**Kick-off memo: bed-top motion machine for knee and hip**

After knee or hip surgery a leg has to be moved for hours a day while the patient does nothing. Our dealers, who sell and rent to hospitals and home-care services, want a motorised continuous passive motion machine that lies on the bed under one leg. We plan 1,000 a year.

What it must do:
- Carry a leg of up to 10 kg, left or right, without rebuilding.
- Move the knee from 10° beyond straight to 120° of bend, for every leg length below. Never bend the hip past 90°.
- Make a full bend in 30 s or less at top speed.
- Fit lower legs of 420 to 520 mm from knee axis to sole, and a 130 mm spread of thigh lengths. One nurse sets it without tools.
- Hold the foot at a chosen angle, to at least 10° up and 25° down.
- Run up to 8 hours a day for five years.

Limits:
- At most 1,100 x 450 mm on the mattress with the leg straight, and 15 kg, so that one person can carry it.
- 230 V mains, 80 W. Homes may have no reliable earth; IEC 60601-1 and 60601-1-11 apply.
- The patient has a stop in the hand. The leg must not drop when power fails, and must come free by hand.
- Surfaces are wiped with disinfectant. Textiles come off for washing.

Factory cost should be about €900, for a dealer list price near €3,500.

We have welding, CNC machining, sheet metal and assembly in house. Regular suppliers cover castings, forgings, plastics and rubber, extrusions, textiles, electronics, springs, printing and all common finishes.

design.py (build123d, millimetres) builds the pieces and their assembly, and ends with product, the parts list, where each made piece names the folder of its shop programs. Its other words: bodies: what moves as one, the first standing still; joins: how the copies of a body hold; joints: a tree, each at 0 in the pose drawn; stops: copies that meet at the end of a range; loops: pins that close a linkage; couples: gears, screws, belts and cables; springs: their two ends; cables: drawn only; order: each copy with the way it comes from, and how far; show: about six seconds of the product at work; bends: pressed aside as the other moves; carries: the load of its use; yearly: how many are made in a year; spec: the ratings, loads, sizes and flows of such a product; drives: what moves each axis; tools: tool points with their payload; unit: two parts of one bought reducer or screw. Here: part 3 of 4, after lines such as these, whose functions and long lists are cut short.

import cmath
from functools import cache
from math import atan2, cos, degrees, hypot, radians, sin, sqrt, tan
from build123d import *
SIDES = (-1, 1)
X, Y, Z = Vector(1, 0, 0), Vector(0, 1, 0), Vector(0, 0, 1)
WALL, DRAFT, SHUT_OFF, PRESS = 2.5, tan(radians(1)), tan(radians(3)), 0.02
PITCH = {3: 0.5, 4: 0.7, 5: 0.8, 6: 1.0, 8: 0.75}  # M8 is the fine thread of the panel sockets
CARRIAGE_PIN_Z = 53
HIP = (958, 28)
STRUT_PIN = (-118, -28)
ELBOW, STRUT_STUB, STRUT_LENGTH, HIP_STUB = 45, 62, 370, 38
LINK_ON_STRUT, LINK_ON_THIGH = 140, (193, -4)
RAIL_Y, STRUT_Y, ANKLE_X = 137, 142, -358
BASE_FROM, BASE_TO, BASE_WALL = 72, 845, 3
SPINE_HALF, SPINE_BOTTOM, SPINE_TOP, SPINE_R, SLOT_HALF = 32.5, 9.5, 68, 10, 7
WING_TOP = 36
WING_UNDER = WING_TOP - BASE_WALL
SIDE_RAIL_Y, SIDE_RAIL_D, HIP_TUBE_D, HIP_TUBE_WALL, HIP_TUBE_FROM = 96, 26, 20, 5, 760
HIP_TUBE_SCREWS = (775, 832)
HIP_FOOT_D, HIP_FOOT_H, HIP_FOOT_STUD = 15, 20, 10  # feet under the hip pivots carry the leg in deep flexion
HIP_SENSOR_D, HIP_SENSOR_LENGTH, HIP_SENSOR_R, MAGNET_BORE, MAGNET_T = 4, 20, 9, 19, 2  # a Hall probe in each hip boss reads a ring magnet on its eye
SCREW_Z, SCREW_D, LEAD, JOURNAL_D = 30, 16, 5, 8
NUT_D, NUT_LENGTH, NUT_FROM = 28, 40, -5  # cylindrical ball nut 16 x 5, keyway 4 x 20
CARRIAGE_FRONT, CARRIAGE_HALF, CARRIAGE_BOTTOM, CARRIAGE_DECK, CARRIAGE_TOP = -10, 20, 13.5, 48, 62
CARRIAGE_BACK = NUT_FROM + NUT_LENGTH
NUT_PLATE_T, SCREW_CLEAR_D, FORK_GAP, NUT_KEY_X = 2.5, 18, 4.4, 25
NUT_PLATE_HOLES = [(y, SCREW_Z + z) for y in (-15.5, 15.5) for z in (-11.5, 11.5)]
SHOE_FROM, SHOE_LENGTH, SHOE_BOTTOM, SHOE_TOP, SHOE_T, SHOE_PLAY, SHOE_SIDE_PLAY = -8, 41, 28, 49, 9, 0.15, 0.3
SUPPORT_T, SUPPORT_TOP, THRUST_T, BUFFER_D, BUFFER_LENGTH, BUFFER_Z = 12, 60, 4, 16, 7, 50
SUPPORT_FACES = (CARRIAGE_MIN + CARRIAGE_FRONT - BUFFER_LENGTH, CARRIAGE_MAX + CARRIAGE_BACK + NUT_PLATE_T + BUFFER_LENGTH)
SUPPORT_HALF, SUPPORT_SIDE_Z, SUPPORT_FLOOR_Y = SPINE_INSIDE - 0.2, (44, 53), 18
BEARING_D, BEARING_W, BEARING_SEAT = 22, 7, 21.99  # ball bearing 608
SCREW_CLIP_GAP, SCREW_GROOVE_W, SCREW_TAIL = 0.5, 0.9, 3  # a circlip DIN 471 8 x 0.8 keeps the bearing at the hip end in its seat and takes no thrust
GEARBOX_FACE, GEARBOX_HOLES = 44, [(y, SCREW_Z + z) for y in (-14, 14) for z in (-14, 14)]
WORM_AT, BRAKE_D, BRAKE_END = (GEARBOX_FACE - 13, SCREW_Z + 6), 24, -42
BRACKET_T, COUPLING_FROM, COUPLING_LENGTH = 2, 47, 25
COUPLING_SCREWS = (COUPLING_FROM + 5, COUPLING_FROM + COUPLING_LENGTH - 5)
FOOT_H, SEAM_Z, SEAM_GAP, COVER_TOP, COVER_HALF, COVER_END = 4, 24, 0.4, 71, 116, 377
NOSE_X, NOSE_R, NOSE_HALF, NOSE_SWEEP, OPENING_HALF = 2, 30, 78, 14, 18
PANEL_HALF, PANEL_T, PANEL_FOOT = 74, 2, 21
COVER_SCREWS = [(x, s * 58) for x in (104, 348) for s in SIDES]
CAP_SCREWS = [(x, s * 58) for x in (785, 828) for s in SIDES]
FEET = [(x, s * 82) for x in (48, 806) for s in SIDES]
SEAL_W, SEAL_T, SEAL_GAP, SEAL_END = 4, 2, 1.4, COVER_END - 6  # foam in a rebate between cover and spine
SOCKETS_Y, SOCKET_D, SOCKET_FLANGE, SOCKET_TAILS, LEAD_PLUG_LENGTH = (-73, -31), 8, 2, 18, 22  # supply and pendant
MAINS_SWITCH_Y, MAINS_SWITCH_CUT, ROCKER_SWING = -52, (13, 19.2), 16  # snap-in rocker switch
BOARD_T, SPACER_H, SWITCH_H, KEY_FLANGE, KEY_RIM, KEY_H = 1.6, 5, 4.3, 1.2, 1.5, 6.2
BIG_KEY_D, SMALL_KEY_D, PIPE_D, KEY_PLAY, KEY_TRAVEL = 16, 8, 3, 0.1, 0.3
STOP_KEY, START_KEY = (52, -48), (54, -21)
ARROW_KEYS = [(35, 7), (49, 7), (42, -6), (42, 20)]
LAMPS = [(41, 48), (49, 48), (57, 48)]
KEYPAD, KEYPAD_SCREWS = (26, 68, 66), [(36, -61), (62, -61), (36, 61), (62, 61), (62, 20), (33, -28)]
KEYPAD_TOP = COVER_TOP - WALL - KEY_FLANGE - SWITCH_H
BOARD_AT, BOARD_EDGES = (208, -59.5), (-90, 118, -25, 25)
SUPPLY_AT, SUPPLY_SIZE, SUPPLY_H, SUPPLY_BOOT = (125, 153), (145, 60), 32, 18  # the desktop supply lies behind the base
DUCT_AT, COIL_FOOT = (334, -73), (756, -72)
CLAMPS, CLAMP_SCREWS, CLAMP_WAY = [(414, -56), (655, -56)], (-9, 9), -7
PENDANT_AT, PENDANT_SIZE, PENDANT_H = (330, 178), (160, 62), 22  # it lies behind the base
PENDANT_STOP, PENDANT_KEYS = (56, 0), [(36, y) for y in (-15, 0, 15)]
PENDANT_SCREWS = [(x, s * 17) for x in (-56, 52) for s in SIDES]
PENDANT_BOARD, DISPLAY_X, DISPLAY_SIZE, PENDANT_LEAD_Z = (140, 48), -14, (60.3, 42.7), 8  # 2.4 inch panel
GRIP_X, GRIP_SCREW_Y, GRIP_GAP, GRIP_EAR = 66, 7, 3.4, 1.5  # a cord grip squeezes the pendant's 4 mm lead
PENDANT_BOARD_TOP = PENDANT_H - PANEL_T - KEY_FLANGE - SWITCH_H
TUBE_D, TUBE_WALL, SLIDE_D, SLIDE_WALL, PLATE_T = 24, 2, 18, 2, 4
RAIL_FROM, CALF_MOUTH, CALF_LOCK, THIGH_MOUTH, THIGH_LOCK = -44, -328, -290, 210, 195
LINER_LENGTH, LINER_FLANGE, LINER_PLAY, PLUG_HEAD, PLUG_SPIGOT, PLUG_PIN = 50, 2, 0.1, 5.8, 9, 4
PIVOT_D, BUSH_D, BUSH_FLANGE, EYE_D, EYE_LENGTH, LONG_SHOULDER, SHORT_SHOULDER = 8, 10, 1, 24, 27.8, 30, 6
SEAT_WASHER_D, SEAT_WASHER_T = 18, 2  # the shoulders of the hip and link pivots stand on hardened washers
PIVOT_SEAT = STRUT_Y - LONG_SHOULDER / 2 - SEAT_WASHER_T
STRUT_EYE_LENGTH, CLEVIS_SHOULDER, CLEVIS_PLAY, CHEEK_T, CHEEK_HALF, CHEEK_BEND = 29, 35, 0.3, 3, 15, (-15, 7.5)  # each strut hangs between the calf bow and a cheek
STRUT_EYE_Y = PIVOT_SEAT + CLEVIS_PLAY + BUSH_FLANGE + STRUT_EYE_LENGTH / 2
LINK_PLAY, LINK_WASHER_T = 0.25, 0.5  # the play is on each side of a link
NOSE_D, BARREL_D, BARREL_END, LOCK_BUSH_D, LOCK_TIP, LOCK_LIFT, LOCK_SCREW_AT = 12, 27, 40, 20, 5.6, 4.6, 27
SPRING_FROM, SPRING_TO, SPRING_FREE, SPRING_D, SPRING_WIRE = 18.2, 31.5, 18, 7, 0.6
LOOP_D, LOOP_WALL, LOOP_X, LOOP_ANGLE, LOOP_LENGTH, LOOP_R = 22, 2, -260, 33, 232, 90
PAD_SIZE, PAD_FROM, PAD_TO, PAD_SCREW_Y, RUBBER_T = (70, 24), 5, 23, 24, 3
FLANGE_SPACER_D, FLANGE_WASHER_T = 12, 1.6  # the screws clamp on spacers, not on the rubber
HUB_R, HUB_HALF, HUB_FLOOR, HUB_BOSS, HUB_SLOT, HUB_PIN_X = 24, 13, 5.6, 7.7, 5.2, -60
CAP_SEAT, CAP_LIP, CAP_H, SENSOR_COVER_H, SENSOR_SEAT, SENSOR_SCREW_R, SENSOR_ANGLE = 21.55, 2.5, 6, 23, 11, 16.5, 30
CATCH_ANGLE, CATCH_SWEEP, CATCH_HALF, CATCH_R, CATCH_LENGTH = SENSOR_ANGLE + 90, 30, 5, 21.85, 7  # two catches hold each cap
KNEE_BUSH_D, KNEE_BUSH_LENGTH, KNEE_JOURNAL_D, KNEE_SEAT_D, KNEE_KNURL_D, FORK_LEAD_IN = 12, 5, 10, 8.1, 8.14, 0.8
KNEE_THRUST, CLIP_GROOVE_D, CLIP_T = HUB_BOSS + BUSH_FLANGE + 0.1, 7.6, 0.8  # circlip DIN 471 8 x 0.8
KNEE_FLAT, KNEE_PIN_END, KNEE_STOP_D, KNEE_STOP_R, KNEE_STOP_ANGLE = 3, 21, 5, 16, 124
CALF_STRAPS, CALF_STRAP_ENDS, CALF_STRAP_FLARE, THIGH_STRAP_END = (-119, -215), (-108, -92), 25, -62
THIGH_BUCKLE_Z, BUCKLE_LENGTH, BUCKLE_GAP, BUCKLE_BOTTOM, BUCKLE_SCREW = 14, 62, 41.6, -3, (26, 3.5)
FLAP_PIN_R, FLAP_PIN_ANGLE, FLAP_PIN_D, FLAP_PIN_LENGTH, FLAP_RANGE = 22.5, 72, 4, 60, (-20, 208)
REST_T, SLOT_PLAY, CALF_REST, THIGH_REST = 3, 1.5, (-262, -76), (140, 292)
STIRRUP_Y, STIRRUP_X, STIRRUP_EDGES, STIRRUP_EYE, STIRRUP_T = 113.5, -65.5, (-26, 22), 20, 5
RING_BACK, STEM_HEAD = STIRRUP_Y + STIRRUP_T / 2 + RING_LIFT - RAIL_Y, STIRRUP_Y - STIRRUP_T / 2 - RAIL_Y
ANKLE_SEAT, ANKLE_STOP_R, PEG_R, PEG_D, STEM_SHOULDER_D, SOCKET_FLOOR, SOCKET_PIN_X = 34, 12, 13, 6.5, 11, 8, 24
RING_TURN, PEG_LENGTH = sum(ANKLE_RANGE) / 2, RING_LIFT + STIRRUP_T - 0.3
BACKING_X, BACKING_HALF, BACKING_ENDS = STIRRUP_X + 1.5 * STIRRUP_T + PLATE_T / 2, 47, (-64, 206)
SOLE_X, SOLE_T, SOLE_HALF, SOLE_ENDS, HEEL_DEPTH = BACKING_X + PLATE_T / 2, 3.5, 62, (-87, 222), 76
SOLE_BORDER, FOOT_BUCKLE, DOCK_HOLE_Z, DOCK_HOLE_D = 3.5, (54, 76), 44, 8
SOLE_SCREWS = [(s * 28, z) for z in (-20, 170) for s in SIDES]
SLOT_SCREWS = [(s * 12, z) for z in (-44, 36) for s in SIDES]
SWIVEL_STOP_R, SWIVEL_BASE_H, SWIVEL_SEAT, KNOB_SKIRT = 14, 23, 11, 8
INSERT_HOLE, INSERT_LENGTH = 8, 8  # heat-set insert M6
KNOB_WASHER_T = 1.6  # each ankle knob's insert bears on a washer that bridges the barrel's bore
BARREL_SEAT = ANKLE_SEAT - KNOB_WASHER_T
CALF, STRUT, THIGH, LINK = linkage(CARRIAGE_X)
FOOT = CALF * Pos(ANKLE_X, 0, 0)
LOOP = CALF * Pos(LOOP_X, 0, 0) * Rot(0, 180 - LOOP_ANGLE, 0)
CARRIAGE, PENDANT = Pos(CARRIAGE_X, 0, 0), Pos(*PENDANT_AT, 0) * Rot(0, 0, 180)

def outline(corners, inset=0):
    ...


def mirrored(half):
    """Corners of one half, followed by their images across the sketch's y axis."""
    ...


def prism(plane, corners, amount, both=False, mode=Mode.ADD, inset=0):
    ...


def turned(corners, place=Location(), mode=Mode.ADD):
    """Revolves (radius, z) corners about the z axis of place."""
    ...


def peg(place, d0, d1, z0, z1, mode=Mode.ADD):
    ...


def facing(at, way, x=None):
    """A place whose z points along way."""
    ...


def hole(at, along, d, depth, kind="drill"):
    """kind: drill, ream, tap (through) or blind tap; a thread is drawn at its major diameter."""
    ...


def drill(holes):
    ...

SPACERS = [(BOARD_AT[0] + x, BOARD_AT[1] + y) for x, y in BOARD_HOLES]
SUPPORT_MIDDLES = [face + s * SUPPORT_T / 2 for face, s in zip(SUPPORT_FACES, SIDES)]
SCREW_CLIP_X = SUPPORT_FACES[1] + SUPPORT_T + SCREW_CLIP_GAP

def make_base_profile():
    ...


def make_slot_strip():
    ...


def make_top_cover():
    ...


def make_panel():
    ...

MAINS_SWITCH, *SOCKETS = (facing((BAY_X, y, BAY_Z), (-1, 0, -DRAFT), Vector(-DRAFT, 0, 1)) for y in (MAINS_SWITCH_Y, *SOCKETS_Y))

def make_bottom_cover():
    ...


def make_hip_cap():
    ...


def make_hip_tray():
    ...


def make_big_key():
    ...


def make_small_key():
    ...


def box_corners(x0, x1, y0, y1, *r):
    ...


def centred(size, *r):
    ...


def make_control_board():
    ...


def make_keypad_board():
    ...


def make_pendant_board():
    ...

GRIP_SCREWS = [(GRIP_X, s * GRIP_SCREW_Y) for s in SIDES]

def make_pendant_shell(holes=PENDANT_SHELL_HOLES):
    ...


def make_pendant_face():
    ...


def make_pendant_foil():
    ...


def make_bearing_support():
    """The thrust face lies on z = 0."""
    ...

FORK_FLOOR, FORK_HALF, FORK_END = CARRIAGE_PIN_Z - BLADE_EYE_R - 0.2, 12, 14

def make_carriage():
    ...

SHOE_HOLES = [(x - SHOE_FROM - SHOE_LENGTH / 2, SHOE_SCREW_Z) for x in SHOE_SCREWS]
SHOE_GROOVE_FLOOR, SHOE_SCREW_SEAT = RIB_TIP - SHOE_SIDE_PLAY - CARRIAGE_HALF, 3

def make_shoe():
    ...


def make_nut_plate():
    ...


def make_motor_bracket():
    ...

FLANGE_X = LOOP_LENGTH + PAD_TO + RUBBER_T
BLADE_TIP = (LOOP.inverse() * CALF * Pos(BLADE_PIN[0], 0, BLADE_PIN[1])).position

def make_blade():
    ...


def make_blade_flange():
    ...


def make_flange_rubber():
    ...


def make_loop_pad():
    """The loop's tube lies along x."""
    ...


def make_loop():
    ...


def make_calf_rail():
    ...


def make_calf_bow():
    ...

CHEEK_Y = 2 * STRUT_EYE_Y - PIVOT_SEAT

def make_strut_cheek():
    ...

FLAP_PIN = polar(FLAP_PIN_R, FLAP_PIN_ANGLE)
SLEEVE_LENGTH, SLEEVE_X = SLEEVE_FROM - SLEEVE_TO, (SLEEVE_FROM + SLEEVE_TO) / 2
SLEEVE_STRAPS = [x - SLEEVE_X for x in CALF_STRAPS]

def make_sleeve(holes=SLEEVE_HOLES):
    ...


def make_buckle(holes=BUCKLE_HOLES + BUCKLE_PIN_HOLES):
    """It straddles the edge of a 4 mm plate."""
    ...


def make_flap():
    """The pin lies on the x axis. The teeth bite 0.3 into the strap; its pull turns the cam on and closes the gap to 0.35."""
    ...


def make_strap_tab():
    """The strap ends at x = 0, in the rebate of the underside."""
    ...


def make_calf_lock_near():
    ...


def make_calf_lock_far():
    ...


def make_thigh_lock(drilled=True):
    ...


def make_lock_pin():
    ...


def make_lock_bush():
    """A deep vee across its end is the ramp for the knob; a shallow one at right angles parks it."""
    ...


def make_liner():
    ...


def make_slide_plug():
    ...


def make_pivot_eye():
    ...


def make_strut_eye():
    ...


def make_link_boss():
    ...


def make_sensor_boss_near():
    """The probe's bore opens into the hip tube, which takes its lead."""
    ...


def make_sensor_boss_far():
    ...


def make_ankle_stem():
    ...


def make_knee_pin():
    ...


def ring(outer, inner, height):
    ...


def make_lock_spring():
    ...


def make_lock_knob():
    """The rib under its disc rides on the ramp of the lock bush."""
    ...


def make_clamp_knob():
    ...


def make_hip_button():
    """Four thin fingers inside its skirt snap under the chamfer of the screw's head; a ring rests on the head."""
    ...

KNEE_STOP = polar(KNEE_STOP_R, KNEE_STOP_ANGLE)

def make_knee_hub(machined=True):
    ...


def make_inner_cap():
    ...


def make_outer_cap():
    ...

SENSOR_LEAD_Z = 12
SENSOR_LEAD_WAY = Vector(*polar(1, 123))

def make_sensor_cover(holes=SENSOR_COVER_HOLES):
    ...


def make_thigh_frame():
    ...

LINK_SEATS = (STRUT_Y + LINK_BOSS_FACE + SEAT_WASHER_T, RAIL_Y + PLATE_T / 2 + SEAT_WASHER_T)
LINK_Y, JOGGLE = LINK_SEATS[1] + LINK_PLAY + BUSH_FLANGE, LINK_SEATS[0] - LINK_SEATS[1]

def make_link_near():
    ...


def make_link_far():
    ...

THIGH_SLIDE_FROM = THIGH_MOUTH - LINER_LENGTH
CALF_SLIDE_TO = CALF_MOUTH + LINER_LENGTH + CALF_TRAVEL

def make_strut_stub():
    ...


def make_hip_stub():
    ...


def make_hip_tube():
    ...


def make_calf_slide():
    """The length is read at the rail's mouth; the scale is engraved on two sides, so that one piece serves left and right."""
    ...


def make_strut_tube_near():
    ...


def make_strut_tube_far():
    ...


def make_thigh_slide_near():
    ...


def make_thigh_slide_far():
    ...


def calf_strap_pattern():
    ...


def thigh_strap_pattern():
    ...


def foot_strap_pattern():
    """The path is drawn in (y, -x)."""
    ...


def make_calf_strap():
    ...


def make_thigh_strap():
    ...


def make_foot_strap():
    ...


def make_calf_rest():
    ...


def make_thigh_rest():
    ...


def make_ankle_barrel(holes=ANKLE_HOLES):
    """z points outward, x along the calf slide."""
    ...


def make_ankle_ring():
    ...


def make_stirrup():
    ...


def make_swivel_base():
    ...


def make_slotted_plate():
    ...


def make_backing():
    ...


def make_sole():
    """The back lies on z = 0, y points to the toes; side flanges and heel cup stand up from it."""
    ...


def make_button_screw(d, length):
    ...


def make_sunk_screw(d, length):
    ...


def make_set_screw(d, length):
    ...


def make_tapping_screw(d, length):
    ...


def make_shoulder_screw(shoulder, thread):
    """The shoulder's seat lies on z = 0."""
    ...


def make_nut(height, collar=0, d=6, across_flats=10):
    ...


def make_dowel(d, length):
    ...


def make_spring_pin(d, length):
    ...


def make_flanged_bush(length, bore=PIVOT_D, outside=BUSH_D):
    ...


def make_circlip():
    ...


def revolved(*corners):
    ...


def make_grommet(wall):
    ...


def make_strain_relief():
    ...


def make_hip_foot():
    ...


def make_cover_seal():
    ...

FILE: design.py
def make_cord_grip():
    """A bar that arches over the lead, whose middle lies on the x axis."""
    with BuildPart() as p:
        prism(Plane.XY, centred((6, 2 * GRIP_SCREW_Y + 6), 2.5), GRIP_EAR)
        prism(Plane.YZ, mirrored([(4.5, 0), (4, GRIP_GAP / 2 + 1.8, 1.5)]), 3, both=True)
        prism(Plane.YZ, mirrored([(2.5, 0), (2.3, GRIP_GAP / 2, 1.2)]), 3, both=True, mode=Mode.SUBTRACT)
        drill([hole((0, s * GRIP_SCREW_Y, 0), Z, 2.4, GRIP_EAR) for s in SIDES])
    return p.part


def d_shaft(start, end, flats):
    peg(facing((0, 0, 0), X), JOURNAL_D, JOURNAL_D, start, end)
    prism(Plane.XY.offset(JOURNAL_D / 2 - 0.5), box_corners(*flats, -5, 5), 2, mode=Mode.SUBTRACT)


def make_ball_screw():
    with BuildPart() as p:
        d_shaft(COUPLING_SCREWS[1] - 6, SUPPORT_FACES[1] + SUPPORT_T + SCREW_TAIL, (0, COUPLING_SCREWS[1] + 4))
        peg(facing((0, 0, 0), X), SCREW_D, SCREW_D, SUPPORT_FACES[0] + THRUST_T, SUPPORT_FACES[1] - THRUST_T - 0.25)
        turned(box_corners(CLIP_GROOVE_D / 2, JOURNAL_D, CLIP_T - SCREW_GROOVE_W, CLIP_T), facing((SCREW_CLIP_X, 0, 0), X), mode=Mode.SUBTRACT)
    return p.part


def make_ball_nut():
    with BuildPart() as p:
        turned(box_corners(SCREW_D / 2 + 0.05, NUT_D / 2 - 0.01, NUT_FROM, CARRIAGE_BACK), facing((0, 0, 0), X))
        prism(Plane.XY.offset(NUT_D / 2 - 2), box_corners(NUT_KEY_X - 14, NUT_KEY_X + 6, -2.05, 2.05, 2), 3, mode=Mode.SUBTRACT)
    return p.part


def make_gear_motor():
    with BuildPart() as p:
        prism(Plane.YZ.offset(GEARBOX_FACE), box_corners(-20, 38, SCREW_Z - 19, SCREW_Z + 22, 4), -27)
        peg(facing((GEARBOX_FACE, 0, SCREW_Z), X), 13.8, 13.8, 0, BRACKET_T)
        worm = facing((WORM_AT[0], 0, WORM_AT[1]), Y)
        turned([(0, 38), (18, 38), (18, 93, 2), (6, 93), (6, 96), (0, 96)], worm)
        peg(worm, BRAKE_D, BRAKE_D, -20, BRAKE_END)  # brake and encoder, on the worm's free end
        drill([hole((GEARBOX_FACE, y, z), -X, 4, 8) for y, z in GEARBOX_HOLES] + [hole((GEARBOX_FACE + BRACKET_T, 0, SCREW_Z), -X, JOURNAL_D + 0.1, 24)])
    return p.part


def make_motor_shaft():
    with BuildPart() as p:
        d_shaft(GEARBOX_FACE - 21.9, COUPLING_SCREWS[0] + 6, (COUPLING_FROM, 100))
    return p.part


def make_coupling():
    with BuildPart() as p:
        middle = COUPLING_FROM + COUPLING_LENGTH / 2
        turned([(4.01, COUPLING_FROM), (10, COUPLING_FROM), (10, middle - 3), (9.5, middle - 3), (9.5, middle + 3), (10, middle + 3), (10, COUPLING_FROM + COUPLING_LENGTH), (4.01, COUPLING_FROM + COUPLING_LENGTH)], facing((0, 0, 0), X))
        drill([hole((x, 0, 0), Z, 4, 10) for x in COUPLING_SCREWS])
    return p.part

def make_power_supply():
    """The 12 V lead leaves toward -x; the other end has the mains inlet, IEC 60320 C8."""
    end = SUPPLY_SIZE[0] / 2
    with BuildPart() as p:
        prism(Plane.XY, centred(SUPPLY_SIZE, 6), SUPPLY_H)
        fillet(p.edges().group_by(Axis.Z)[-1], 3)
        peg(facing((-end, 0, SUPPLY_H / 2), -X), 10, 6, 0, SUPPLY_BOOT)
        prism(Plane((end, 0, SUPPLY_H / 2), x_dir=Y, z_dir=-X), centred((18, 9), 4.4), 16, mode=Mode.SUBTRACT)
        for s in SIDES:
            peg(facing((end, s * 4.3, SUPPLY_H / 2), -X), 2.4, 2.4, 3, 16)
    return p.part


def make_panel_socket():
    """The panel's face lies on z = 0."""
    r = SOCKET_D / 2
    return revolved((0, -SOCKET_TAILS), (r - 1, -SOCKET_TAILS), (r - 1, -11), (r, -11), (r, 0), (r + 1.5, 0), (r + 1.5, SOCKET_FLANGE), (2.75, SOCKET_FLANGE), (2.75, -8), (0, -8))


def make_lead_plug():
    return revolved((0, -9.5), (2.4, -9.5), (2.75, -9), (2.75, 0), (5, 0), (5, 14), (3, LEAD_PLUG_LENGTH), (0, LEAD_PLUG_LENGTH))


def snap_in(cut, depth, rim):
    """Body, barbs and bezel; the panel's face lies on z = 0."""
    prism(Plane.XY, centred((cut[0] - 0.1, cut[1] - 0.4), 1), -depth)
    for s in SIDES:
        prism(Plane.YZ, [(s * (cut[1] / 2 - 1), -9), (s * (cut[1] / 2 + 0.6), -WALL - 0.1), (s * (cut[1] / 2 - 1), -WALL - 0.1)], 4, both=True)
    prism(Plane.XY, centred([v + 2 * rim for v in cut], 1.5), 2)


def make_mains_switch():
    with BuildPart() as p:
        snap_in(MAINS_SWITCH_CUT, 12, 1)
        prism(Plane.XY.offset(2), centred((10.2, 16.6)), -6, mode=Mode.SUBTRACT)
        for at in [(x, y) for x in (-3.5, 3.5) for y in (-3.5, 3.5)]:
            prism(Plane((*at, -18)), centred((4.8, 0.8)), 6)
    return p.part


def make_mains_rocker():
    """It turns about the x axis."""
    with BuildPart() as p:
        with BuildSketch(Plane.YZ):
            Circle(8)
            add(outline([(-9, -2), (9, -2), (9, 4.5), (0, 3.2), (-9, 4.5)]), mode=Mode.INTERSECT)
        extrude(amount=5, both=True)
    return p.part


def make_switch():
    with BuildPart() as p:
        prism(Plane.XY, centred((6, 6)), 3.4)
        peg(Location(), 3.6, 3.6, 2.4, SWITCH_H, Mode.SUBTRACT)
    return p.part


def make_switch_plunger():
    return revolved(*box_corners(0, 1.75, 2.4 + KEY_TRAVEL, SWITCH_H))


def make_display():
    with BuildPart() as p:
        prism(Plane.XY, centred(DISPLAY_SIZE, 1), PENDANT_H + WALL - PENDANT_BOARD_TOP)
    return p.part


def make_cable_clamp():
    with BuildPart() as p:
        prism(Plane.XY, box_corners(-15, 15, -12, 5, 2), -10)
        drill([hole((x, 0, 0), -Z, 4, 10) for x in CLAMP_SCREWS] + [hole((-15, CLAMP_WAY, -1.7), X, 4, 30)])
    return p.part


def make_potentiometer():
    with BuildPart() as p:
        peg(Location(), 24, 24, 0, 7)
        prism(Plane.XY, centred((2 * SENSOR_SCREW_R + 5.4, 5.4), 2.6), 1.5)
        drill([hole((0, 0, 0), Z, 12.1, 7)] + [hole((s * SENSOR_SCREW_R, 0, 0), Z, 2.4, 1.5) for s in SIDES])
    return p.part


def make_potentiometer_rotor():
    with BuildPart() as p:
        add(ring(12, PIVOT_D + 0.02, 7))
        prism(Plane.XY, box_corners(KNEE_FLAT, 4.6, -3, 3), 7)
    return p.part


# ---------------------------------------------------------------- places

def out(frame, x, y, z, s):
    """A place on side s whose z points outward."""
    return frame * facing((x, s * y, z), Y * s)


def rolled(frame, y, s):
    """A place on side s for a piece along x whose +y side faces outward."""
    return frame * Pos(0, s * y, 0) * Rot(90 - 90 * s, 0, 0)


def up(x, y, z):
    return Pos(x, y, z)


def down(x, y, z):
    return Pos(x, y, z) * Rot(180, 0, 0)


BASE = Location()
STRUTS = [STRUT * Pos(0, s * STRUT_Y, 0) for s in SIDES]
SUPPORTS = [facing((x, 0, 0), X * s, Y * s) for x, s in zip(SUPPORT_FACES, SIDES)]
SHOES = [CARRIAGE * facing((SHOE_FROM + SHOE_LENGTH / 2, s * CARRIAGE_HALF, 0), Y * s, X * -s) for s in SIDES]
LOCKS = [out(CALF, CALF_LOCK, RAIL_Y, 0, s) for s in SIDES] + [out(STRUT, THIGH_LOCK, STRUT_Y, 0, s) for s in SIDES]
MOUTHS = [CALF * facing((CALF_MOUTH, s * RAIL_Y, 0), X, Y * s) for s in SIDES] + [STRUT * facing((THIGH_MOUTH, s * STRUT_Y, 0), -X, Y * s) for s in SIDES]
PLUGS = [CALF * facing((CALF_SLIDE_TO, s * RAIL_Y, 0), -X) for s in SIDES] + [STRUT * facing((THIGH_SLIDE_FROM, s * STRUT_Y, 0), X) for s in SIDES]
STRUT_SEATS, STRUT_EYES, CHEEKS = ([CALF * facing((STRUT_PIN[0], s * y, STRUT_PIN[1]), Y * s, Z) for s in SIDES] for y in (PIVOT_SEAT, STRUT_EYE_Y, CHEEK_Y))
HIP_EYES = [out(BASE, HIP[0], STRUT_Y, HIP[1], s) for s in SIDES]
HIP_BOSSES = [facing((HIP[0], s * PIVOT_SEAT, HIP[1]), Y * s, -Z) for s in SIDES]
HIP_SENSORS = [at * down(0, s * HIP_SENSOR_R, -0.2) for at, s in zip(HIP_BOSSES, SIDES)]
LINK_PIVOTS = [out(STRUT, LINK_ON_STRUT, LINK_SEATS[0], 0, s) for s in SIDES] + [out(THIGH, LINK_ON_THIGH[0], LINK_SEATS[1], LINK_ON_THIGH[1], s) for s in SIDES]
KNEES, KNEE_PINS, ANKLES = ([out(frame, 0, RAIL_Y, 0, s) for s in SIDES] for frame in (CALF, THIGH, FOOT))
SENSOR = KNEES[0] * Pos(0, 0, SENSOR_SEAT) * Rot(0, 0, SENSOR_ANGLE)
OUTER_CAPS, INNER_CAPS = ([at * flip * Pos(0, 0, HUB_HALF) * Rot(0, 0, -s * face * CATCH_ANGLE) for at, s in zip(KNEES, SIDES)] for flip, face in ((Location(), 1), (Rot(180, 0, 0), -1)))
SENSOR_LEAD = OUTER_CAPS[0] * facing(Z * SENSOR_LEAD_Z, SENSOR_LEAD_WAY)
SLEEVES = [CALF * Pos(SLEEVE_X, s * RAIL_Y, 0) * Rot(0, 0, 90 - 90 * s) for s in SIDES]
BUCKLES = [THIGH * Pos(LINK_ON_THIGH[0], s * RAIL_Y, THIGH_BUCKLE_Z) * Rot(0, 0, 90 - 90 * s) for s in SIDES] + [FOOT * facing((BACKING_X, s * FOOT_BUCKLE[0], FOOT_BUCKLE[1]), Y * s, Z * -s) for s in SIDES]
SADDLES = [sleeve * Pos(x, 0, 0) for sleeve in SLEEVES for x in SLEEVE_STRAPS] + BUCKLES
FLAPS = [saddle_at * Pos(0, *FLAP_PIN) for saddle_at in SADDLES]
FLAP_PINS = [saddle_at * facing((way * FLAP_PIN_LENGTH / 2, *FLAP_PIN), X * -way) for saddle_at, way in zip(SADDLES, (1, -1, 1, -1, 1, 1, 1, 1))]
CALF_STRAP_PLACES = [CALF * Pos(x, 0, 0) * Rot(0, 0, turn) for x, turn in zip(CALF_STRAPS, (0, 180))]
THIGH_STRAP_PLACE = THIGH * Pos(LINK_ON_THIGH[0], 0, 0)
SWIVEL_FACE = FOOT * facing((STIRRUP_X - STIRRUP_T / 2, 0, 0), -X)
CLAMP_KNOBS = [ankle * Pos(0, 0, ANKLE_SEAT) for ankle in ANKLES] + [SWIVEL_FACE * Pos(0, 0, SWIVEL_SEAT) * Rot(0, 0, 90)]
SOLE = FOOT * facing((SOLE_X, 0, 0), X)
SLOT_SEATS = [FOOT * facing((STIRRUP_X + STIRRUP_T / 2, y, z), -X) for y, z in SLOT_SCREWS]
KEYPAD_KEYS = [up(*at, KEYPAD_TOP) for at in (STOP_KEY, START_KEY, *ARROW_KEYS)]
REMOTE_KEYS = [PENDANT * up(*at, PENDANT_BOARD_TOP) for at in (PENDANT_STOP, *PENDANT_KEYS)]
STOP_KEYS, OTHER_KEYS = [KEYPAD_KEYS[0], REMOTE_KEYS[0]], KEYPAD_KEYS[1:] + REMOTE_KEYS[1:]
ON_SWITCH, FLIP = Pos(0, 0, SWITCH_H), Rot(180, 0, 0)

if __name__ == "__main__":
    straps = calf_strap_pattern(), thigh_strap_pattern(), foot_strap_pattern()
    tab_places = [place * tab for place, strap in zip((*CALF_STRAP_PLACES, THIGH_STRAP_PLACE, FOOT), (straps[0], *straps)) for tab in strap["tabs"]]

    def copies(piece, places):
        return [place * piece for place in places]

    assembly = Compound(children=[
        BASE * make_base_profile(),  # Base profile-1
        *copies(make_slot_strip(), [Pos((BASE_FROM + BASE_TO) / 2, 0, SPINE_TOP) * Rot(0, 0, turn) for turn in (180, 0)]),  # Slot strip
        BASE * make_top_cover(),  # Top cover-1
        *copies(make_cover_seal(), [up(0, s * (OPENING_HALF + 0.3 + SEAL_W / 2), SPINE_TOP) for s in SIDES]),  # Cover seal
        BASE * make_bottom_cover(),  # Bottom cover-1
        BASE * make_panel(),  # Panel-1
        BASE * make_hip_cap(),  # Hip cap-1
        BASE * make_hip_tray(),  # Hip tray-1
        *copies(make_tapping_screw(3.5, 16), [down(*at, WING_UNDER - WALL) for at in COVER_SCREWS + CAP_SCREWS]),  # Cover screw
        *copies(revolved((0, 0), (0, -FOOT_H), (6.7, -FOOT_H), (8, 0)), [up(*at, FOOT_H) for at in FEET]),  # Rubber foot
        *copies(make_hip_tube(), [up(0, s * SIDE_RAIL_Y, HIP[1]) for s in SIDES]),  # Hip tube
        HIP_BOSSES[0] * make_sensor_boss_near(),  # Sensor boss near-1
        HIP_BOSSES[1] * make_sensor_boss_far(),  # Sensor boss far-1
        *copies(make_dowel(HIP_SENSOR_D, HIP_SENSOR_LENGTH), HIP_SENSORS),  # Hip sensor
        *copies(ring(EYE_D, MAGNET_BORE, MAGNET_T), [at * down(0, 0, -EYE_LENGTH / 2) for at in HIP_EYES]),  # Hip magnet
        *copies(make_hip_foot(), [down(HIP[0], s * SIDE_RAIL_Y, HIP_FOOT_H) for s in SIDES]),  # Hip foot
        *copies(make_button_screw(5, 8), [down(x, s * SIDE_RAIL_Y, HIP[1] - SIDE_RAIL_D / 2) for s in SIDES for x in HIP_TUBE_SCREWS]),  # Hip tube screw
        *copies(make_bearing_support(), SUPPORTS),  # Bearing support
        *copies(make_button_screw(4, 10), [down(x, s * SUPPORT_FLOOR_Y, SPINE_BOTTOM) for x in SUPPORT_MIDDLES for s in SIDES] + [out(BASE, SUPPORT_MIDDLES[1], SPINE_HALF, z, s) for s in SIDES for z in SUPPORT_SIDE_Z]),  # Support screw
        *copies(make_button_screw(4, 12), [out(BASE, SUPPORT_MIDDLES[0], SPINE_HALF + BRACKET_T, z, s) for s in SIDES for z in SUPPORT_SIDE_Z]),  # Bracket screw
        *copies(ring(BEARING_D, 12.6, BEARING_W), [at * Pos(0, SCREW_Z, SUPPORT_T - BEARING_W) for at in SUPPORTS]),  # Bearing outer ring
        *copies(ring(12.5, JOURNAL_D, BEARING_W), [at * Pos(0, SCREW_Z, SUPPORT_T - BEARING_W) for at in SUPPORTS]),  # Bearing inner ring
        *copies(ring(21, JOURNAL_D + 0.06, THRUST_T), [at * Pos(0, SCREW_Z, -THRUST_T) for at in SUPPORTS]),  # Thrust bearing
        *copies(revolved((0, 0), (0, -BUFFER_LENGTH), (BUFFER_D / 2 - 0.4, -BUFFER_LENGTH), (BUFFER_D / 2, 0)), [at * Pos(0, BUFFER_Z, 0) for at in SUPPORTS]),  # Buffer
        up(0, 0, SCREW_Z) * make_ball_screw(),  # Ball screw-1
        facing((SCREW_CLIP_X, 0, SCREW_Z), X) * make_circlip(),  # Bearing clip-1
        up(0, 0, SCREW_Z) * make_coupling(),  # Coupling-1
        up(0, 0, SCREW_Z) * make_motor_shaft(),  # Motor shaft-1
        BASE * make_gear_motor(),  # Gear motor-1
        BASE * make_motor_bracket(),  # Motor bracket-1
        *copies(make_button_screw(4, 8), [facing((GEARBOX_FACE + BRACKET_T, y, z), X) for y, z in GEARBOX_HOLES]),  # Motor screw
        *copies(make_set_screw(4, 6), [up(x, 0, SCREW_Z + JOURNAL_D / 2 + 5.5) for x in COUPLING_SCREWS] + [CARRIAGE * up(NUT_KEY_X, 0, SCREW_Z + NUT_D / 2 + 4)]),  # Drive set screw
        CARRIAGE * make_carriage(),  # Carriage-1
        CARRIAGE * up(0, 0, SCREW_Z) * make_ball_nut(),  # Ball nut-1
        CARRIAGE * facing((CARRIAGE_BACK, 0, 0), X) * make_nut_plate(),  # Nut plate-1
        *copies(make_button_screw(4, 8), [CARRIAGE * facing((CARRIAGE_BACK + NUT_PLATE_T, y, z), X) for y, z in NUT_PLATE_HOLES]),  # Nut plate screw
        *copies(make_shoe(), SHOES),  # Shoe
        *copies(make_button_screw(3, 8), [shoe * up(*at, SHOE_SCREW_SEAT) for shoe in SHOES for at in SHOE_HOLES]),  # Shoe screw
        CARRIAGE * facing((0, -FORK_HALF, CARRIAGE_PIN_Z), Y) * make_dowel(PIVOT_D, 2 * FORK_HALF),  # Carriage pin-1
        up(*BOARD_AT, WING_TOP + SPACER_H) * make_control_board(),  # Control board-1
        up(*SUPPLY_AT, 0) * make_power_supply(),  # Power supply-1
        *copies(ring(6, 3.2, SPACER_H), [up(*at, WING_TOP) for at in SPACERS]),  # Spacer
        *copies(make_button_screw(3, 10), [up(*at, WING_TOP + SPACER_H + BOARD_T) for at in SPACERS]),  # Board screw
        SOCKETS[0] * make_panel_socket(),  # Supply socket-1
        SOCKETS[1] * make_panel_socket(),  # Pendant socket-1
        *copies(make_nut(2, d=SOCKET_D, across_flats=11), [at * down(0, 0, -WALL) for at in SOCKETS]),  # Socket nut
        SOCKETS[0] * up(0, 0, SOCKET_FLANGE) * make_lead_plug(),  # Supply plug-1
        SOCKETS[1] * up(0, 0, SOCKET_FLANGE) * make_lead_plug(),  # Pendant plug-1
        MAINS_SWITCH * make_mains_switch(),  # Mains switch-1
        MAINS_SWITCH * Rot(-ROCKER_SWING / 2, 0, 0) * make_mains_rocker(),  # Mains rocker-1
        *copies(make_grommet(BASE_WALL), [up(*DUCT_AT, WING_UNDER), up(*COIL_FOOT, WING_UNDER), SENSOR_LEAD * up(0, 0, 19.8)]),  # Grommet
        SENSOR_LEAD * up(0, 0, 15.8) * ring(7, 4, 2.5),  # Cable tie-1
        *copies(make_cable_clamp(), [up(*at, WING_UNDER) for at in CLAMPS]),  # Cable clamp
        *copies(make_button_screw(4, 10), [up(x + dx, y, WING_TOP) for x, y in CLAMPS for dx in CLAMP_SCREWS]),  # Clamp screw
        up(0, 0, KEYPAD_TOP - BOARD_T) * make_keypad_board(),  # Keypad board-1
        *copies(make_tapping_screw(2.2, 6.5), [down(*at, KEYPAD_TOP - BOARD_T) for at in KEYPAD_SCREWS]),  # Keypad screw
        *copies(make_switch(), OTHER_KEYS),  # Key switch
        *copies(make_switch_plunger(), OTHER_KEYS),  # Switch plunger
        *copies(make_switch(), STOP_KEYS),  # Stop switch
        *copies(make_switch_plunger(), STOP_KEYS),  # Stop plunger
        *copies(make_big_key(), [at * ON_SWITCH for at in STOP_KEYS]),  # Stop button
        KEYPAD_KEYS[1] * ON_SWITCH * make_big_key(),  # Start button-1
        *copies(make_small_key(), [at * ON_SWITCH for at in KEYPAD_KEYS[2:] + REMOTE_KEYS[1:]]),  # Arrow key
        *copies(make_dowel(PIPE_D, 8), [down(*at, COVER_TOP + PANEL_T + 0.3) for at in LAMPS]),  # Light pipe
        PENDANT * make_pendant_shell(),  # Pendant shell-1
        PENDANT * make_pendant_face(),  # Pendant face-1
        PENDANT * up(0, 0, PENDANT_H + WALL) * make_pendant_foil(),  # Pendant foil-1
        PENDANT * up(0, 0, PENDANT_BOARD_TOP - BOARD_T) * make_pendant_board(),  # Pendant board-1
        PENDANT * up(DISPLAY_X, 0, PENDANT_BOARD_TOP) * make_display(),  # Display-1
        PENDANT * facing((PENDANT_SIZE[0] / 2 - 0.7, 0, PENDANT_LEAD_Z), X) * make_strain_relief(),  # Strain relief-1
        PENDANT * up(GRIP_X, 0, PENDANT_LEAD_Z) * make_cord_grip(),  # Cord grip-1
        *copies(make_tapping_screw(2.2, 6.5), [PENDANT * up(*at, PENDANT_LEAD_Z + GRIP_EAR) for at in GRIP_SCREWS]),  # Grip screw
        *copies(make_tapping_screw(2.2, 9.5), [PENDANT * down(*at, PENDANT_BOARD_TOP - BOARD_T - 2) for at in PENDANT_SCREWS]),  # Pendant screw
        LOOP * make_blade(),  # Blade-1
        LOOP * facing(BLADE_TIP - Y * PLATE_T / 2, Y) * ring(BUSH_D, PIVOT_D + 0.05, PLATE_T),  # Blade bush-1
        LOOP * facing((FLANGE_X, 0, 0), X) * make_blade_flange(),  # Blade flange-1
        LOOP * facing((FLANGE_X - RUBBER_T, 0, 0), X) * make_flange_rubber(),  # Flange rubber-1
        *copies(ring(FLANGE_SPACER_D, 6.4, RUBBER_T), [LOOP * facing((FLANGE_X - RUBBER_T, s * PAD_SCREW_Y, 0), X) for s in SIDES]),  # Flange spacer
        *copies(ring(12, 6.4, FLANGE_WASHER_T), [LOOP * facing((FLANGE_X + PLATE_T, s * PAD_SCREW_Y, 0), X) for s in SIDES]),  # Flange washer
        *copies(make_button_screw(6, 20), [LOOP * facing((FLANGE_X + PLATE_T + FLANGE_WASHER_T, s * PAD_SCREW_Y, 0), X) for s in SIDES]),  # Flange screw
        LOOP * facing((LOOP_LENGTH, 0, 0), X) * make_loop_pad(),  # Loop pad-1
        LOOP * make_loop(),  # Loop-1
        *copies(make_calf_rail(), [rolled(CALF, RAIL_Y, s) for s in SIDES]),  # Calf rail
        CALF * Pos(STRUT_PIN[0], 0, 0) * make_calf_bow(),  # Calf bow-1
        *copies(make_strut_cheek(), CHEEKS),  # Strut cheek
        *copies(make_sleeve(), SLEEVES),  # Sleeve
        CALF * Pos(0, -RAIL_Y, 0) * make_calf_lock_near(),  # Calf lock near-1
        CALF * Pos(0, RAIL_Y, 0) * make_calf_lock_far(),  # Calf lock far-1
        *copies(make_thigh_lock(), [rolled(STRUT, STRUT_Y, s) for s in SIDES]),  # Thigh lock
        *copies(make_lock_bush(), LOCKS),  # Lock bush
        *copies(make_lock_pin(), LOCKS),  # Lock pin
        *copies(make_lock_spring(), [at * Pos(0, 0, SPRING_FROM) for at in LOCKS]),  # Lock spring
        *copies(make_lock_knob(), [at * Rot(0, 0, 90) for at in LOCKS]),  # Lock knob
        *copies(make_set_screw(3, 8), [at * facing((-BARREL_D / 2, 0, LOCK_SCREW_AT), -X) for at in LOCKS]),  # Lock screw
        *copies(make_liner(), MOUTHS),  # Liner
        *copies(make_slide_plug(), PLUGS),  # Slide plug
        *copies(make_spring_pin(3, 16), [at * facing((0, -8, PLUG_PIN), Y) for at in PLUGS]),  # Plug pin
        *copies(make_knee_hub(), [CALF * Pos(0, s * RAIL_Y, 0) for s in SIDES]),  # Knee hub
        *copies(make_spring_pin(4, 28), [CALF * up(HUB_PIN_X, s * RAIL_Y, -14) for s in SIDES]),  # Hub pin
        *copies(make_spring_pin(KNEE_STOP_D, 12), [out(CALF, KNEE_STOP[0], RAIL_Y - 6, KNEE_STOP[1], s) for s in SIDES]),  # Knee stop pin
        *copies(make_knee_pin(), KNEE_PINS),  # Knee pin
        *copies(make_flanged_bush(KNEE_BUSH_LENGTH, KNEE_JOURNAL_D, KNEE_BUSH_D), [at * up(0, 0, -HUB_BOSS - BUSH_FLANGE) for at in KNEES]),  # Inner knee bush
        *copies(make_flanged_bush(KNEE_BUSH_LENGTH, PIVOT_D, KNEE_BUSH_D), [at * down(0, 0, HUB_BOSS + BUSH_FLANGE) for at in KNEES]),  # Outer knee bush
        *copies(make_circlip(), [at * up(0, 0, KNEE_THRUST) for at in KNEE_PINS]),  # Knee clip
        SENSOR * make_potentiometer(),  # Knee potentiometer-1
        KNEE_PINS[0] * Pos(0, 0, SENSOR_SEAT) * make_potentiometer_rotor(),  # Potentiometer rotor-1
        *copies(make_tapping_screw(2.2, 6.5), [SENSOR * up(s * SENSOR_SCREW_R, 0, 1.5) for s in SIDES]),  # Sensor screw
        OUTER_CAPS[0] * make_sensor_cover(),  # Sensor cover-1
        OUTER_CAPS[1] * make_outer_cap(),  # Outer cap-1
        *copies(make_inner_cap(), INNER_CAPS),  # Inner cap
        THIGH * make_thigh_frame(),  # Thigh frame-1
        out(LINK, 0, LINK_Y, 0, -1) * make_link_near(),  # Link near-1
        out(LINK, 0, LINK_Y, 0, 1) * make_link_far(),  # Link far-1
        *copies(make_flanged_bush(PLATE_T), [at * Pos(0, 0, LINK_PLAY) for at in LINK_PIVOTS]),  # Link bush
        *copies(ring(20, PIVOT_D + 0.2, LINK_WASHER_T), [at * Pos(0, 0, SHORT_SHOULDER - LINK_WASHER_T) for at in LINK_PIVOTS]),  # Link washer
        *copies(make_shoulder_screw(SHORT_SHOULDER, 8), LINK_PIVOTS[:2]),  # Link screw
        *copies(make_shoulder_screw(SHORT_SHOULDER, 14), LINK_PIVOTS[2:]),  # Link bolt
        *copies(make_nut(5.2, 1.8), [at * FLIP * Pos(0, 0, SEAT_WASHER_T + PLATE_T) for at in LINK_PIVOTS[2:]]),  # Link nut
        STRUTS[0] * make_strut_tube_near(),  # Strut tube near-1
        STRUTS[1] * make_strut_tube_far(),  # Strut tube far-1
        *copies(make_strut_stub(), [at * Rot(0, ELBOW - 180, 0) for at in STRUTS]),  # Strut stub
        *copies(make_link_boss(), [out(STRUT, LINK_ON_STRUT, STRUT_Y, 0, s) for s in SIDES]),  # Link boss
        STRUTS[0] * make_thigh_slide_near(),  # Thigh slide near-1
        STRUTS[1] * make_thigh_slide_far(),  # Thigh slide far-1
        *copies(make_hip_stub(), [at * Pos(STRUT_LENGTH, 0, 0) * Rot(0, ELBOW, 0) for at in STRUTS]),  # Hip stub
        *copies(make_strut_eye(), STRUT_EYES),  # Strut eye
        *copies(make_pivot_eye(), HIP_EYES),  # Pivot eye
        *copies(make_flanged_bush(8), [at * turn * Pos(0, 0, -length / 2 - BUSH_FLANGE) for eyes, length in ((STRUT_EYES, STRUT_EYE_LENGTH), (HIP_EYES, EYE_LENGTH)) for at in eyes for turn in (Location(), FLIP)]),  # Eye bush
        *copies(ring(SEAT_WASHER_D, 6.1, SEAT_WASHER_T), [at * FLIP for at in LINK_PIVOTS] + [at * down(0, 0, -LONG_SHOULDER / 2) for at in HIP_EYES]),  # Seat washer
        *copies(make_shoulder_screw(CLEVIS_SHOULDER, 13), STRUT_SEATS),  # Clevis screw
        *copies(make_nut(5.2, 1.8), [at * FLIP * Pos(0, 0, PLATE_T) for at in STRUT_SEATS]),  # Eye nut
        *copies(make_shoulder_screw(LONG_SHOULDER, 13), [at * Pos(0, 0, -LONG_SHOULDER / 2) for at in HIP_EYES]),  # Eye screw
        *copies(make_hip_button(), [at * Pos(0, 0, LONG_SHOULDER / 2) for at in HIP_EYES]),  # Hip button
        *copies(make_calf_slide(), [rolled(CALF, RAIL_Y, s) for s in SIDES]),  # Calf slide
        *copies(make_ankle_barrel(), ANKLES),  # Ankle barrel
        *copies(make_spring_pin(3, 22), [FOOT * up(SOCKET_PIN_X, s * RAIL_Y, -11) for s in SIDES]),  # Socket pin
        *copies(make_spring_pin(3, 16), [at * up(-ANKLE_STOP_R, 0, RING_BACK + 0.2) for at in ANKLES]),  # Ankle stop pin
        *copies(make_ankle_ring(), [at * Rot(0, 0, -s * RING_TURN) for at, s in zip(ANKLES, SIDES)]),  # Ankle ring
        *copies(make_ankle_stem(), ANKLES),  # Ankle stem
        *copies(ring(12, 6.4, KNOB_WASHER_T), [at * up(0, 0, BARREL_SEAT) for at in ANKLES]),  # Knob washer
        *copies(make_clamp_knob(), CLAMP_KNOBS),  # Clamp knob
        *copies(ring(INSERT_HOLE, 6, INSERT_LENGTH), CLAMP_KNOBS),  # Knob insert
        FOOT * make_stirrup(),  # Stirrup-1
        SWIVEL_FACE * make_swivel_base(),  # Swivel base-1
        FOOT * make_slotted_plate(),  # Slotted plate-1
        SWIVEL_FACE * down(0, 0, -2 * STIRRUP_T) * make_button_screw(6, 30),  # Swivel screw-1
        FOOT * facing((STIRRUP_X - STIRRUP_T / 2, 0, -SWIVEL_STOP_R), X) * make_spring_pin(4, 2 * STIRRUP_T),  # Swivel stop pin-1
        FOOT * make_backing(),  # Backing-1
        *copies(ring(9, 4.3, 0.8), SLOT_SEATS),  # Backing washer

        *copies(make_button_screw(4, 10), [at * up(0, 0, 0.8) for at in SLOT_SEATS]),  # Backing screw
        SOLE * make_sole(),  # Sole-1
        *copies(make_sunk_screw(4, 8), [SOLE * up(*at, SOLE_T) for at in SOLE_SCREWS]),  # Sole screw
        *copies(make_buckle(), BUCKLES),  # Buckle
        *copies(make_spring_pin(3, 30), [at * facing((s * BUCKLE_SCREW[0], 15, BUCKLE_SCREW[1]), -Y) for at in BUCKLES for s in SIDES]),  # Buckle pin
        *copies(make_flap(), FLAPS),  # Flap
        *copies(make_dowel(FLAP_PIN_D, FLAP_PIN_LENGTH), FLAP_PINS),  # Flap pin
        *copies(make_calf_strap(), CALF_STRAP_PLACES),  # Calf strap
        THIGH_STRAP_PLACE * make_thigh_strap(),  # Thigh strap-1
        FOOT * make_foot_strap(),  # Foot strap-1
        *copies(make_strap_tab(), tab_places),  # Strap tab
        CALF * Pos(-SLOT_PLAY, 0, 0) * make_calf_rest(),  # Calf rest-1
        THIGH * Pos(SLOT_PLAY, 0, 0) * make_thigh_rest(),  # Thigh rest-1
    ])


# ---------------------------------------------------------------- product

def spot(frame, x=0, y=0, z=0):
    return [round(v, 3) for v in (frame * Pos(x, y, z)).position]


def way(frame, x=0, y=0, z=0):
    return [round(b - a, 6) for a, b in zip(frame.position, (frame * Pos(x, y, z)).position)]


def named(piece, *numbers):
    return [f"{piece}-{n}" for n in numbers]


def series(piece, count):
    return named(piece, *range(1, count + 1))


def made(material, finish, folder=None, **more):
    return {"folder": folder, "material": material, "finish": finish, **more}


def bought(name, finish=None, material=None, grams=None, **more):
    return {k: v for k, v in {"bought": name, "finish": finish, "material": material, "grams": grams, **more}.items() if v is not None}


def thread(d, start, end, male=False):
    return {"male": male, "d": d, "pitch": PITCH[d], "from": list(start), "to": list(end)}


def spring_pin(d, length):
    return bought(f"coiled spring pin ISO 8750 {d} x {length}", "stainless steel", "stainless spring steel 301")


def circlip():
    return bought("circlip DIN 471 8 x 0.8", "stainless steel", "stainless spring steel 301", flexible=True)


def shoulder_screw(shoulder, length):
    return bought(f"low-head shoulder screw 8 x {shoulder}, M6 x {length}, thread lock", "stainless steel", "stainless steel 304", threads=[thread(6, (0, 0, 0), (0, 0, -length), True)])


AL, AL_SHEET, STEEL, STAINLESS, TURNED_STAINLESS, POM = "aluminium 6061-T6", "aluminium 5052-H32", "structural steel S355", "stainless steel 304", "stainless steel 303", "acetal (POM)"
SILVER, ANODISED, WHITE, GREY, BLACK = "#d0d2d4 paint", "aluminium", "#f0f0ec plastic", "#62676d plastic", "#17181b plastic"
BLUE, PALE_BLUE, WEBBING = "#8fb4e6 plastic", "#aec8ee plastic", "#a3a5a6 plastic"
SCREW_UNIT, MOTOR_UNIT = "ball screw 16 x 5 with cylindrical nut, ends machined", "DC worm gear motor 12 V 42 W, 20:1, 380 rpm, 0.45 N m, with a two-channel Hall encoder and a spring-applied brake of 0.06 N m on the worm"
SENSOR_UNIT, SWITCH_UNIT = "hollow-shaft potentiometer 10 kOhm, 8 mm D bore", "sealed tactile switch 6 x 6 x 4.3, 12 V 50 mA, self-returning"
ROCKER_UNIT, STOP_UNIT = "two-pole snap-in rocker switch 24 V DC 10 A", "sealed changeover tactile switch 6 x 6 x 4.3, one normally closed and one normally open contact, 24 V 50 mA, self-returning"

PIECES = {
    "Base profile": made("aluminium 6063-T6", ANODISED),
    "Slot strip": made("rubber EPDM", "#7d8186 plastic"),
    "Top cover": made("PC-ABS V0", WHITE),
    "Bottom cover": made("PC-ABS V0", WHITE),
    "Panel": made("PC-ABS V0", BLACK),
    "Hip cap": made("PC-ABS V0", "#c4c7cb plastic"),
    "Hip tray": made("PC-ABS V0", "#c4c7cb plastic"),
    "Hip tube": made(AL, SILVER),
    "Sensor boss near": made(AL, SILVER),
    "Sensor boss far": made(AL, SILVER),
    "Bearing support": made(AL, "aluminium"),
    "Motor bracket": made("steel DC01", "zinc steel"),
    "Carriage": made(AL, "aluminium"),
    "Nut plate": made(STAINLESS, "stainless steel"),
    "Shoe": made(POM, "white plastic"),
    "Control board": made("FR4", "green plastic"),
    "Keypad board": made("FR4", "green plastic"),
    "Pendant board": made("FR4", "green plastic"),
    "Stop button": made("silicone", "#e8503a plastic", "big_key"),
    "Start button": made("silicone", "#2f6b34 plastic", "big_key"),
    "Arrow key": made("silicone", "#27488c plastic", "small_key"),
    "Pendant shell": made("PC-ABS V0", WHITE),
    "Pendant face": made("PC-ABS V0", BLACK),
    "Pendant foil": made("PET", BLACK),
    "Blade": made(STAINLESS, "stainless steel"),
    "Blade flange": made(STAINLESS, "stainless steel"),
    "Flange rubber": made("rubber EPDM", "black rubber"),
    "Loop pad": made(STEEL, SILVER),
    "Loop": made(STEEL, SILVER),
    "Calf rail": made(STEEL, SILVER),
    "Calf bow": made(STEEL, SILVER),
    "Strut cheek": made(STEEL, SILVER),
    "Sleeve": made("PA6-GF30", GREY),
    "Calf lock near": made("PA6-GF30", GREY),
    "Calf lock far": made("PA6-GF30", GREY),
    "Thigh lock": made("PA6-GF30", GREY),
    "Lock bush": made(AL, "aluminium"),
    "Lock pin": made(TURNED_STAINLESS, "stainless steel"),
    "Lock spring": made(STAINLESS, "stainless steel"),
    "Lock knob": made("PA6", BLUE),
    "Liner": made(POM, GREY),
    "Slide plug": made(POM, GREY),
    "Knee hub": made("PA6-GF30", GREY),
    "Knee pin": made(TURNED_STAINLESS, "stainless steel"),
    "Sensor cover": made("ABS", GREY),
    "Outer cap": made("ABS", GREY),
    "Inner cap": made("ABS", GREY),
    "Thigh frame": made(AL_SHEET, SILVER),
    "Link near": made(STEEL, SILVER),
    "Link far": made(STEEL, SILVER),
    "Strut tube near": made(STEEL, SILVER),
    "Strut tube far": made(STEEL, SILVER),
    "Strut stub": made(STEEL, SILVER),
    "Strut eye": made(STEEL, SILVER),
    "Link boss": made(STEEL, SILVER),
    "Thigh slide near": made(AL, ANODISED),
    "Thigh slide far": made(AL, ANODISED),
    "Hip stub": made(AL, ANODISED),
    "Pivot eye": made(AL, ANODISED),
    "Hip button": made("PA6", PALE_BLUE),
    "Calf slide": made(STAINLESS, "stainless steel"),
    "Ankle barrel": made("PA6-GF30", GREY),
    "Ankle ring": made("PA6-GF30", GREY),
    "Ankle stem": made(TURNED_STAINLESS, "stainless steel"),
    "Clamp knob": made("PA6", BLUE),
    "Stirrup": made(AL_SHEET, SILVER),
    "Swivel base": made("PA6-GF30", GREY),
    "Slotted plate": made(AL_SHEET, "aluminium"),
    "Backing": made(AL_SHEET, "#b4b4b0 paint"),
    "Sole": made("PP", BLUE),
    "Buckle": made("PA6-GF30", GREY),
    "Flap": made("PA6", PALE_BLUE),
    "Calf strap": made("fabric", WEBBING),
    "Thigh strap": made("fabric", WEBBING),
    "Foot strap": made("fabric", WEBBING),
    "Strap tab": made("TPE", PALE_BLUE),
    "Calf rest": made("PP", BLUE),
    "Thigh rest": made("PP", BLUE),
    # Every machine screw that goes into a tapped hole is set with medium thread lock; the threads are not modelled
    "Cover screw": bought("TAPPING 3.5x16"),
    "Rubber foot": bought("FOOT 16x4", "black rubber"),
    "Hip foot": bought("rubber foot 15 x 20 with a steel stud M4 x 10", "#c4c7cb plastic", "rubber", 7, threads=[thread(4, (0, 0, 0), (0, 0, -HIP_FOOT_STUD), True)]),
    "Cover seal": bought("self-adhesive closed-cell EPDM foam tape 4 x 2", "black rubber", "foam"),
    "Hip tube screw": bought("ISO7380 M5x8", "stainless steel"),
    "Support screw": bought("ISO7380 M4x10"),
    "Bracket screw": bought("ISO7380 M4x12"),
    "Bearing outer ring": bought("BEARING 608"),
    "Bearing inner ring": bought("BEARING 608"),
    "Bearing clip": circlip(),
    "Thrust bearing": bought("needle thrust bearing AXK0821 with two washers AS0821", "steel", "bearing steel 100Cr6", 7),
    "Buffer": bought("self-adhesive rubber buffer 16 x 7", "black rubber", "rubber"),
    "Ball screw": bought(SCREW_UNIT, "steel", "steel C45", 1080),
    "Ball nut": bought(SCREW_UNIT, "steel", "case-hardening steel 16MnCr5", 130),
    "Coupling": bought("jaw coupling D20 L25, bores 8, rubber spider", "aluminium", AL, 19, threads=[thread(4, (x, 0, 10), (x, 0, 4)) for x in COUPLING_SCREWS]),
    "Gear motor": bought(MOTOR_UNIT, "zinc steel", "mild steel S235", 480, threads=[thread(4, (GEARBOX_FACE, y, z), (GEARBOX_FACE - 8, y, z)) for y, z in GEARBOX_HOLES]),
    "Motor shaft": bought(MOTOR_UNIT, "steel", "steel C45", 14),
    "Motor screw": bought("ISO7380 M4x8"),
    "Drive set screw": bought("ISO4026 M4x6"),
    "Nut plate screw": bought("ISO7380 M4x8"),
    "Shoe screw": bought("ISO7380 M3x8"),
    "Carriage pin": bought("ISO2338 8x24"),
    "Power supply": bought("sealed medical desktop power supply 100-240 V to 12 V 6.7 A 80 W, class II, double insulated, fused, with its lead", BLACK, "PC V0", 450),
    "Spacer": bought("nylon spacer 3.2 x 6 x 5", "white plastic", "PA6"),
    "Board screw": bought("ISO7380 M3x10"),
    "Supply socket": bought("panel DC socket 5.5 x 2.5, 12 V 8 A", BLACK, "PA6 V0", 4, threads=[thread(SOCKET_D, (0, 0, 0), (0, 0, -11), True)]),
    "Pendant socket": bought("keyed M8 panel socket, 8 poles, 30 V 1.5 A", "stainless steel", "brass C360", 6, threads=[thread(SOCKET_D, (0, 0, 0), (0, 0, -11), True)]),
    "Socket nut": bought("panel nut M8 x 0.75, 11 across flats", "stainless steel", "brass C360", threads=[thread(SOCKET_D, (0, 0, 0), (0, 0, 2))]),
    "Supply plug": bought("DC plug 5.5 x 2.5, moulded on the power supply's lead", BLACK, "PVC", 5),
    "Pendant plug": bought("keyed snap-locking M8 plug, 8 poles, moulded on a coiled lead of 2.5 m", WHITE, "PVC", 5),
    "Mains switch": bought(ROCKER_UNIT, BLACK, "PA6 V0", 4),
    "Mains rocker": bought(ROCKER_UNIT, BLACK, "PA6 V0", 1),
    "Grommet": bought("rubber grommet 4 x 8 x 3", "black rubber", "rubber"),
    "Cable tie": bought("cable tie 2.5 x 100, as a pull stop on the sensor cable", "white plastic", "PA6"),
    "Cable clamp": bought("nylon cable clamp for 4 mm cable, two M4 inserts", "white plastic", "PA6", threads=[thread(4, (x, 0, 0), (x, 0, -10)) for x in CLAMP_SCREWS]),
    "Clamp screw": bought("ISO7380 M4x10", "stainless steel"),
    "Keypad screw": bought("TAPPING 2.2x6.5"),
    "Key switch": bought(SWITCH_UNIT, BLACK, "PA6", 0.3),
    "Switch plunger": bought(SWITCH_UNIT, BLACK, "PA6", 0.02),
    "Stop switch": bought(STOP_UNIT, BLACK, "PA6", 0.3),
    "Stop plunger": bought(STOP_UNIT, BLACK, "PA6", 0.02),
    "Light pipe": bought("press-fit light pipe 3 x 8", "clear", "PC"),
    "Display": bought("2.4 inch touch display module 60.3 x 42.7, serial, 5 V 0.6 W, with a four-way flex lead", "#101c38 plastic", "glass", 26),
    "Strain relief": bought("spiral strain relief for 4 mm cable", WHITE, "TPE"),
    "Cord grip": bought("nylon cord grip bar for 4 mm cable, holes at 14", "white plastic", "PA6"),
    "Grip screw": bought("TAPPING 2.2x6.5"),
    "Pendant screw": bought("TAPPING 2.2x9.5"),
    "Blade bush": bought("polymer sleeve bush 8 x 10 x 4", GREY, POM),
    "Flange spacer": bought("spacer 6.4 x 12 x 3", "stainless steel", STAINLESS),
    "Flange washer": bought("ISO7089 M6", "blackened steel"),
    "Flange screw": bought("ISO7380 M6x20", "stainless steel"),
    "Lock screw": bought("ISO4026 M3x8", "stainless steel"),
    "Plug pin": spring_pin(3, 16),
    "Hub pin": spring_pin(4, 28),
    "Knee stop pin": spring_pin(KNEE_STOP_D, 12),
    "Inner knee bush": bought("polymer flanged bush 10 x 12 x 6", GREY, POM),
    "Outer knee bush": bought("polymer flanged bush 8 x 12 x 6", GREY, POM),
    "Knee clip": circlip(),
    "Knee potentiometer": bought(SENSOR_UNIT, BLACK, "PBT-GF30", 6),
    "Potentiometer rotor": bought(SENSOR_UNIT, "white plastic", POM, 1),
    "Sensor screw": bought("TAPPING 2.2x6.5"),
    "Hip sensor": bought("linear Hall sensor in a potted probe 4 x 20, 5 V, ratiometric, rising toward a south pole, with a three-core lead of 2", BLACK, "PBT-GF30", 1),
    "Hip magnet": bought("plastic-bonded ring magnet 24 x 19 x 2, magnetised across its diameter, south pole marked on the rim", GREY, "PA6", 1.7),
    "Link bush": bought("polymer flanged bush 8 x 10 x 5", GREY, POM),
    "Link washer": bought("shim washer 8 x 20 x 0.5", "stainless steel", STAINLESS),
    "Link screw": shoulder_screw(SHORT_SHOULDER, 8),
    "Link bolt": shoulder_screw(SHORT_SHOULDER, 14),
    "Link nut": bought("ISO7040 M6", "stainless steel"),
    "Eye bush": bought("polymer flanged bush 8 x 10 x 9", GREY, POM),
    "Seat washer": bought("hardened precision washer 6.1 x 18 x 2", "stainless steel", "stainless steel 420"),
    "Eye screw": shoulder_screw(LONG_SHOULDER, 13),
    "Clevis screw": shoulder_screw(CLEVIS_SHOULDER, 13),
    "Eye nut": bought("ISO7040 M6", "stainless steel"),
    "Socket pin": spring_pin(3, 22),
    "Ankle stop pin": spring_pin(3, 16),
    "Knob washer": bought("ISO7089 M6", "stainless steel"),
    "Knob insert": bought("knurled brass heat-set insert M6 x 8 for a hole of 8", "brass", "brass C360", threads=[thread(6, (0, 0, 0), (0, 0, INSERT_LENGTH))]),
    "Swivel screw": bought("ISO7380 M6x30", "stainless steel"),
    "Swivel stop pin": spring_pin(4, 2 * STIRRUP_T),
    "Backing washer": bought("ISO7089 M4", "stainless steel"),
    "Backing screw": bought("ISO7380 M4x10", "stainless steel"),
    "Sole screw": bought("ISO10642 M4x8", "stainless steel"),
    "Buckle pin": spring_pin(3, 30),
    "Flap pin": bought("knurled hinge pin 4 x 60", "stainless steel", TURNED_STAINLESS),
}
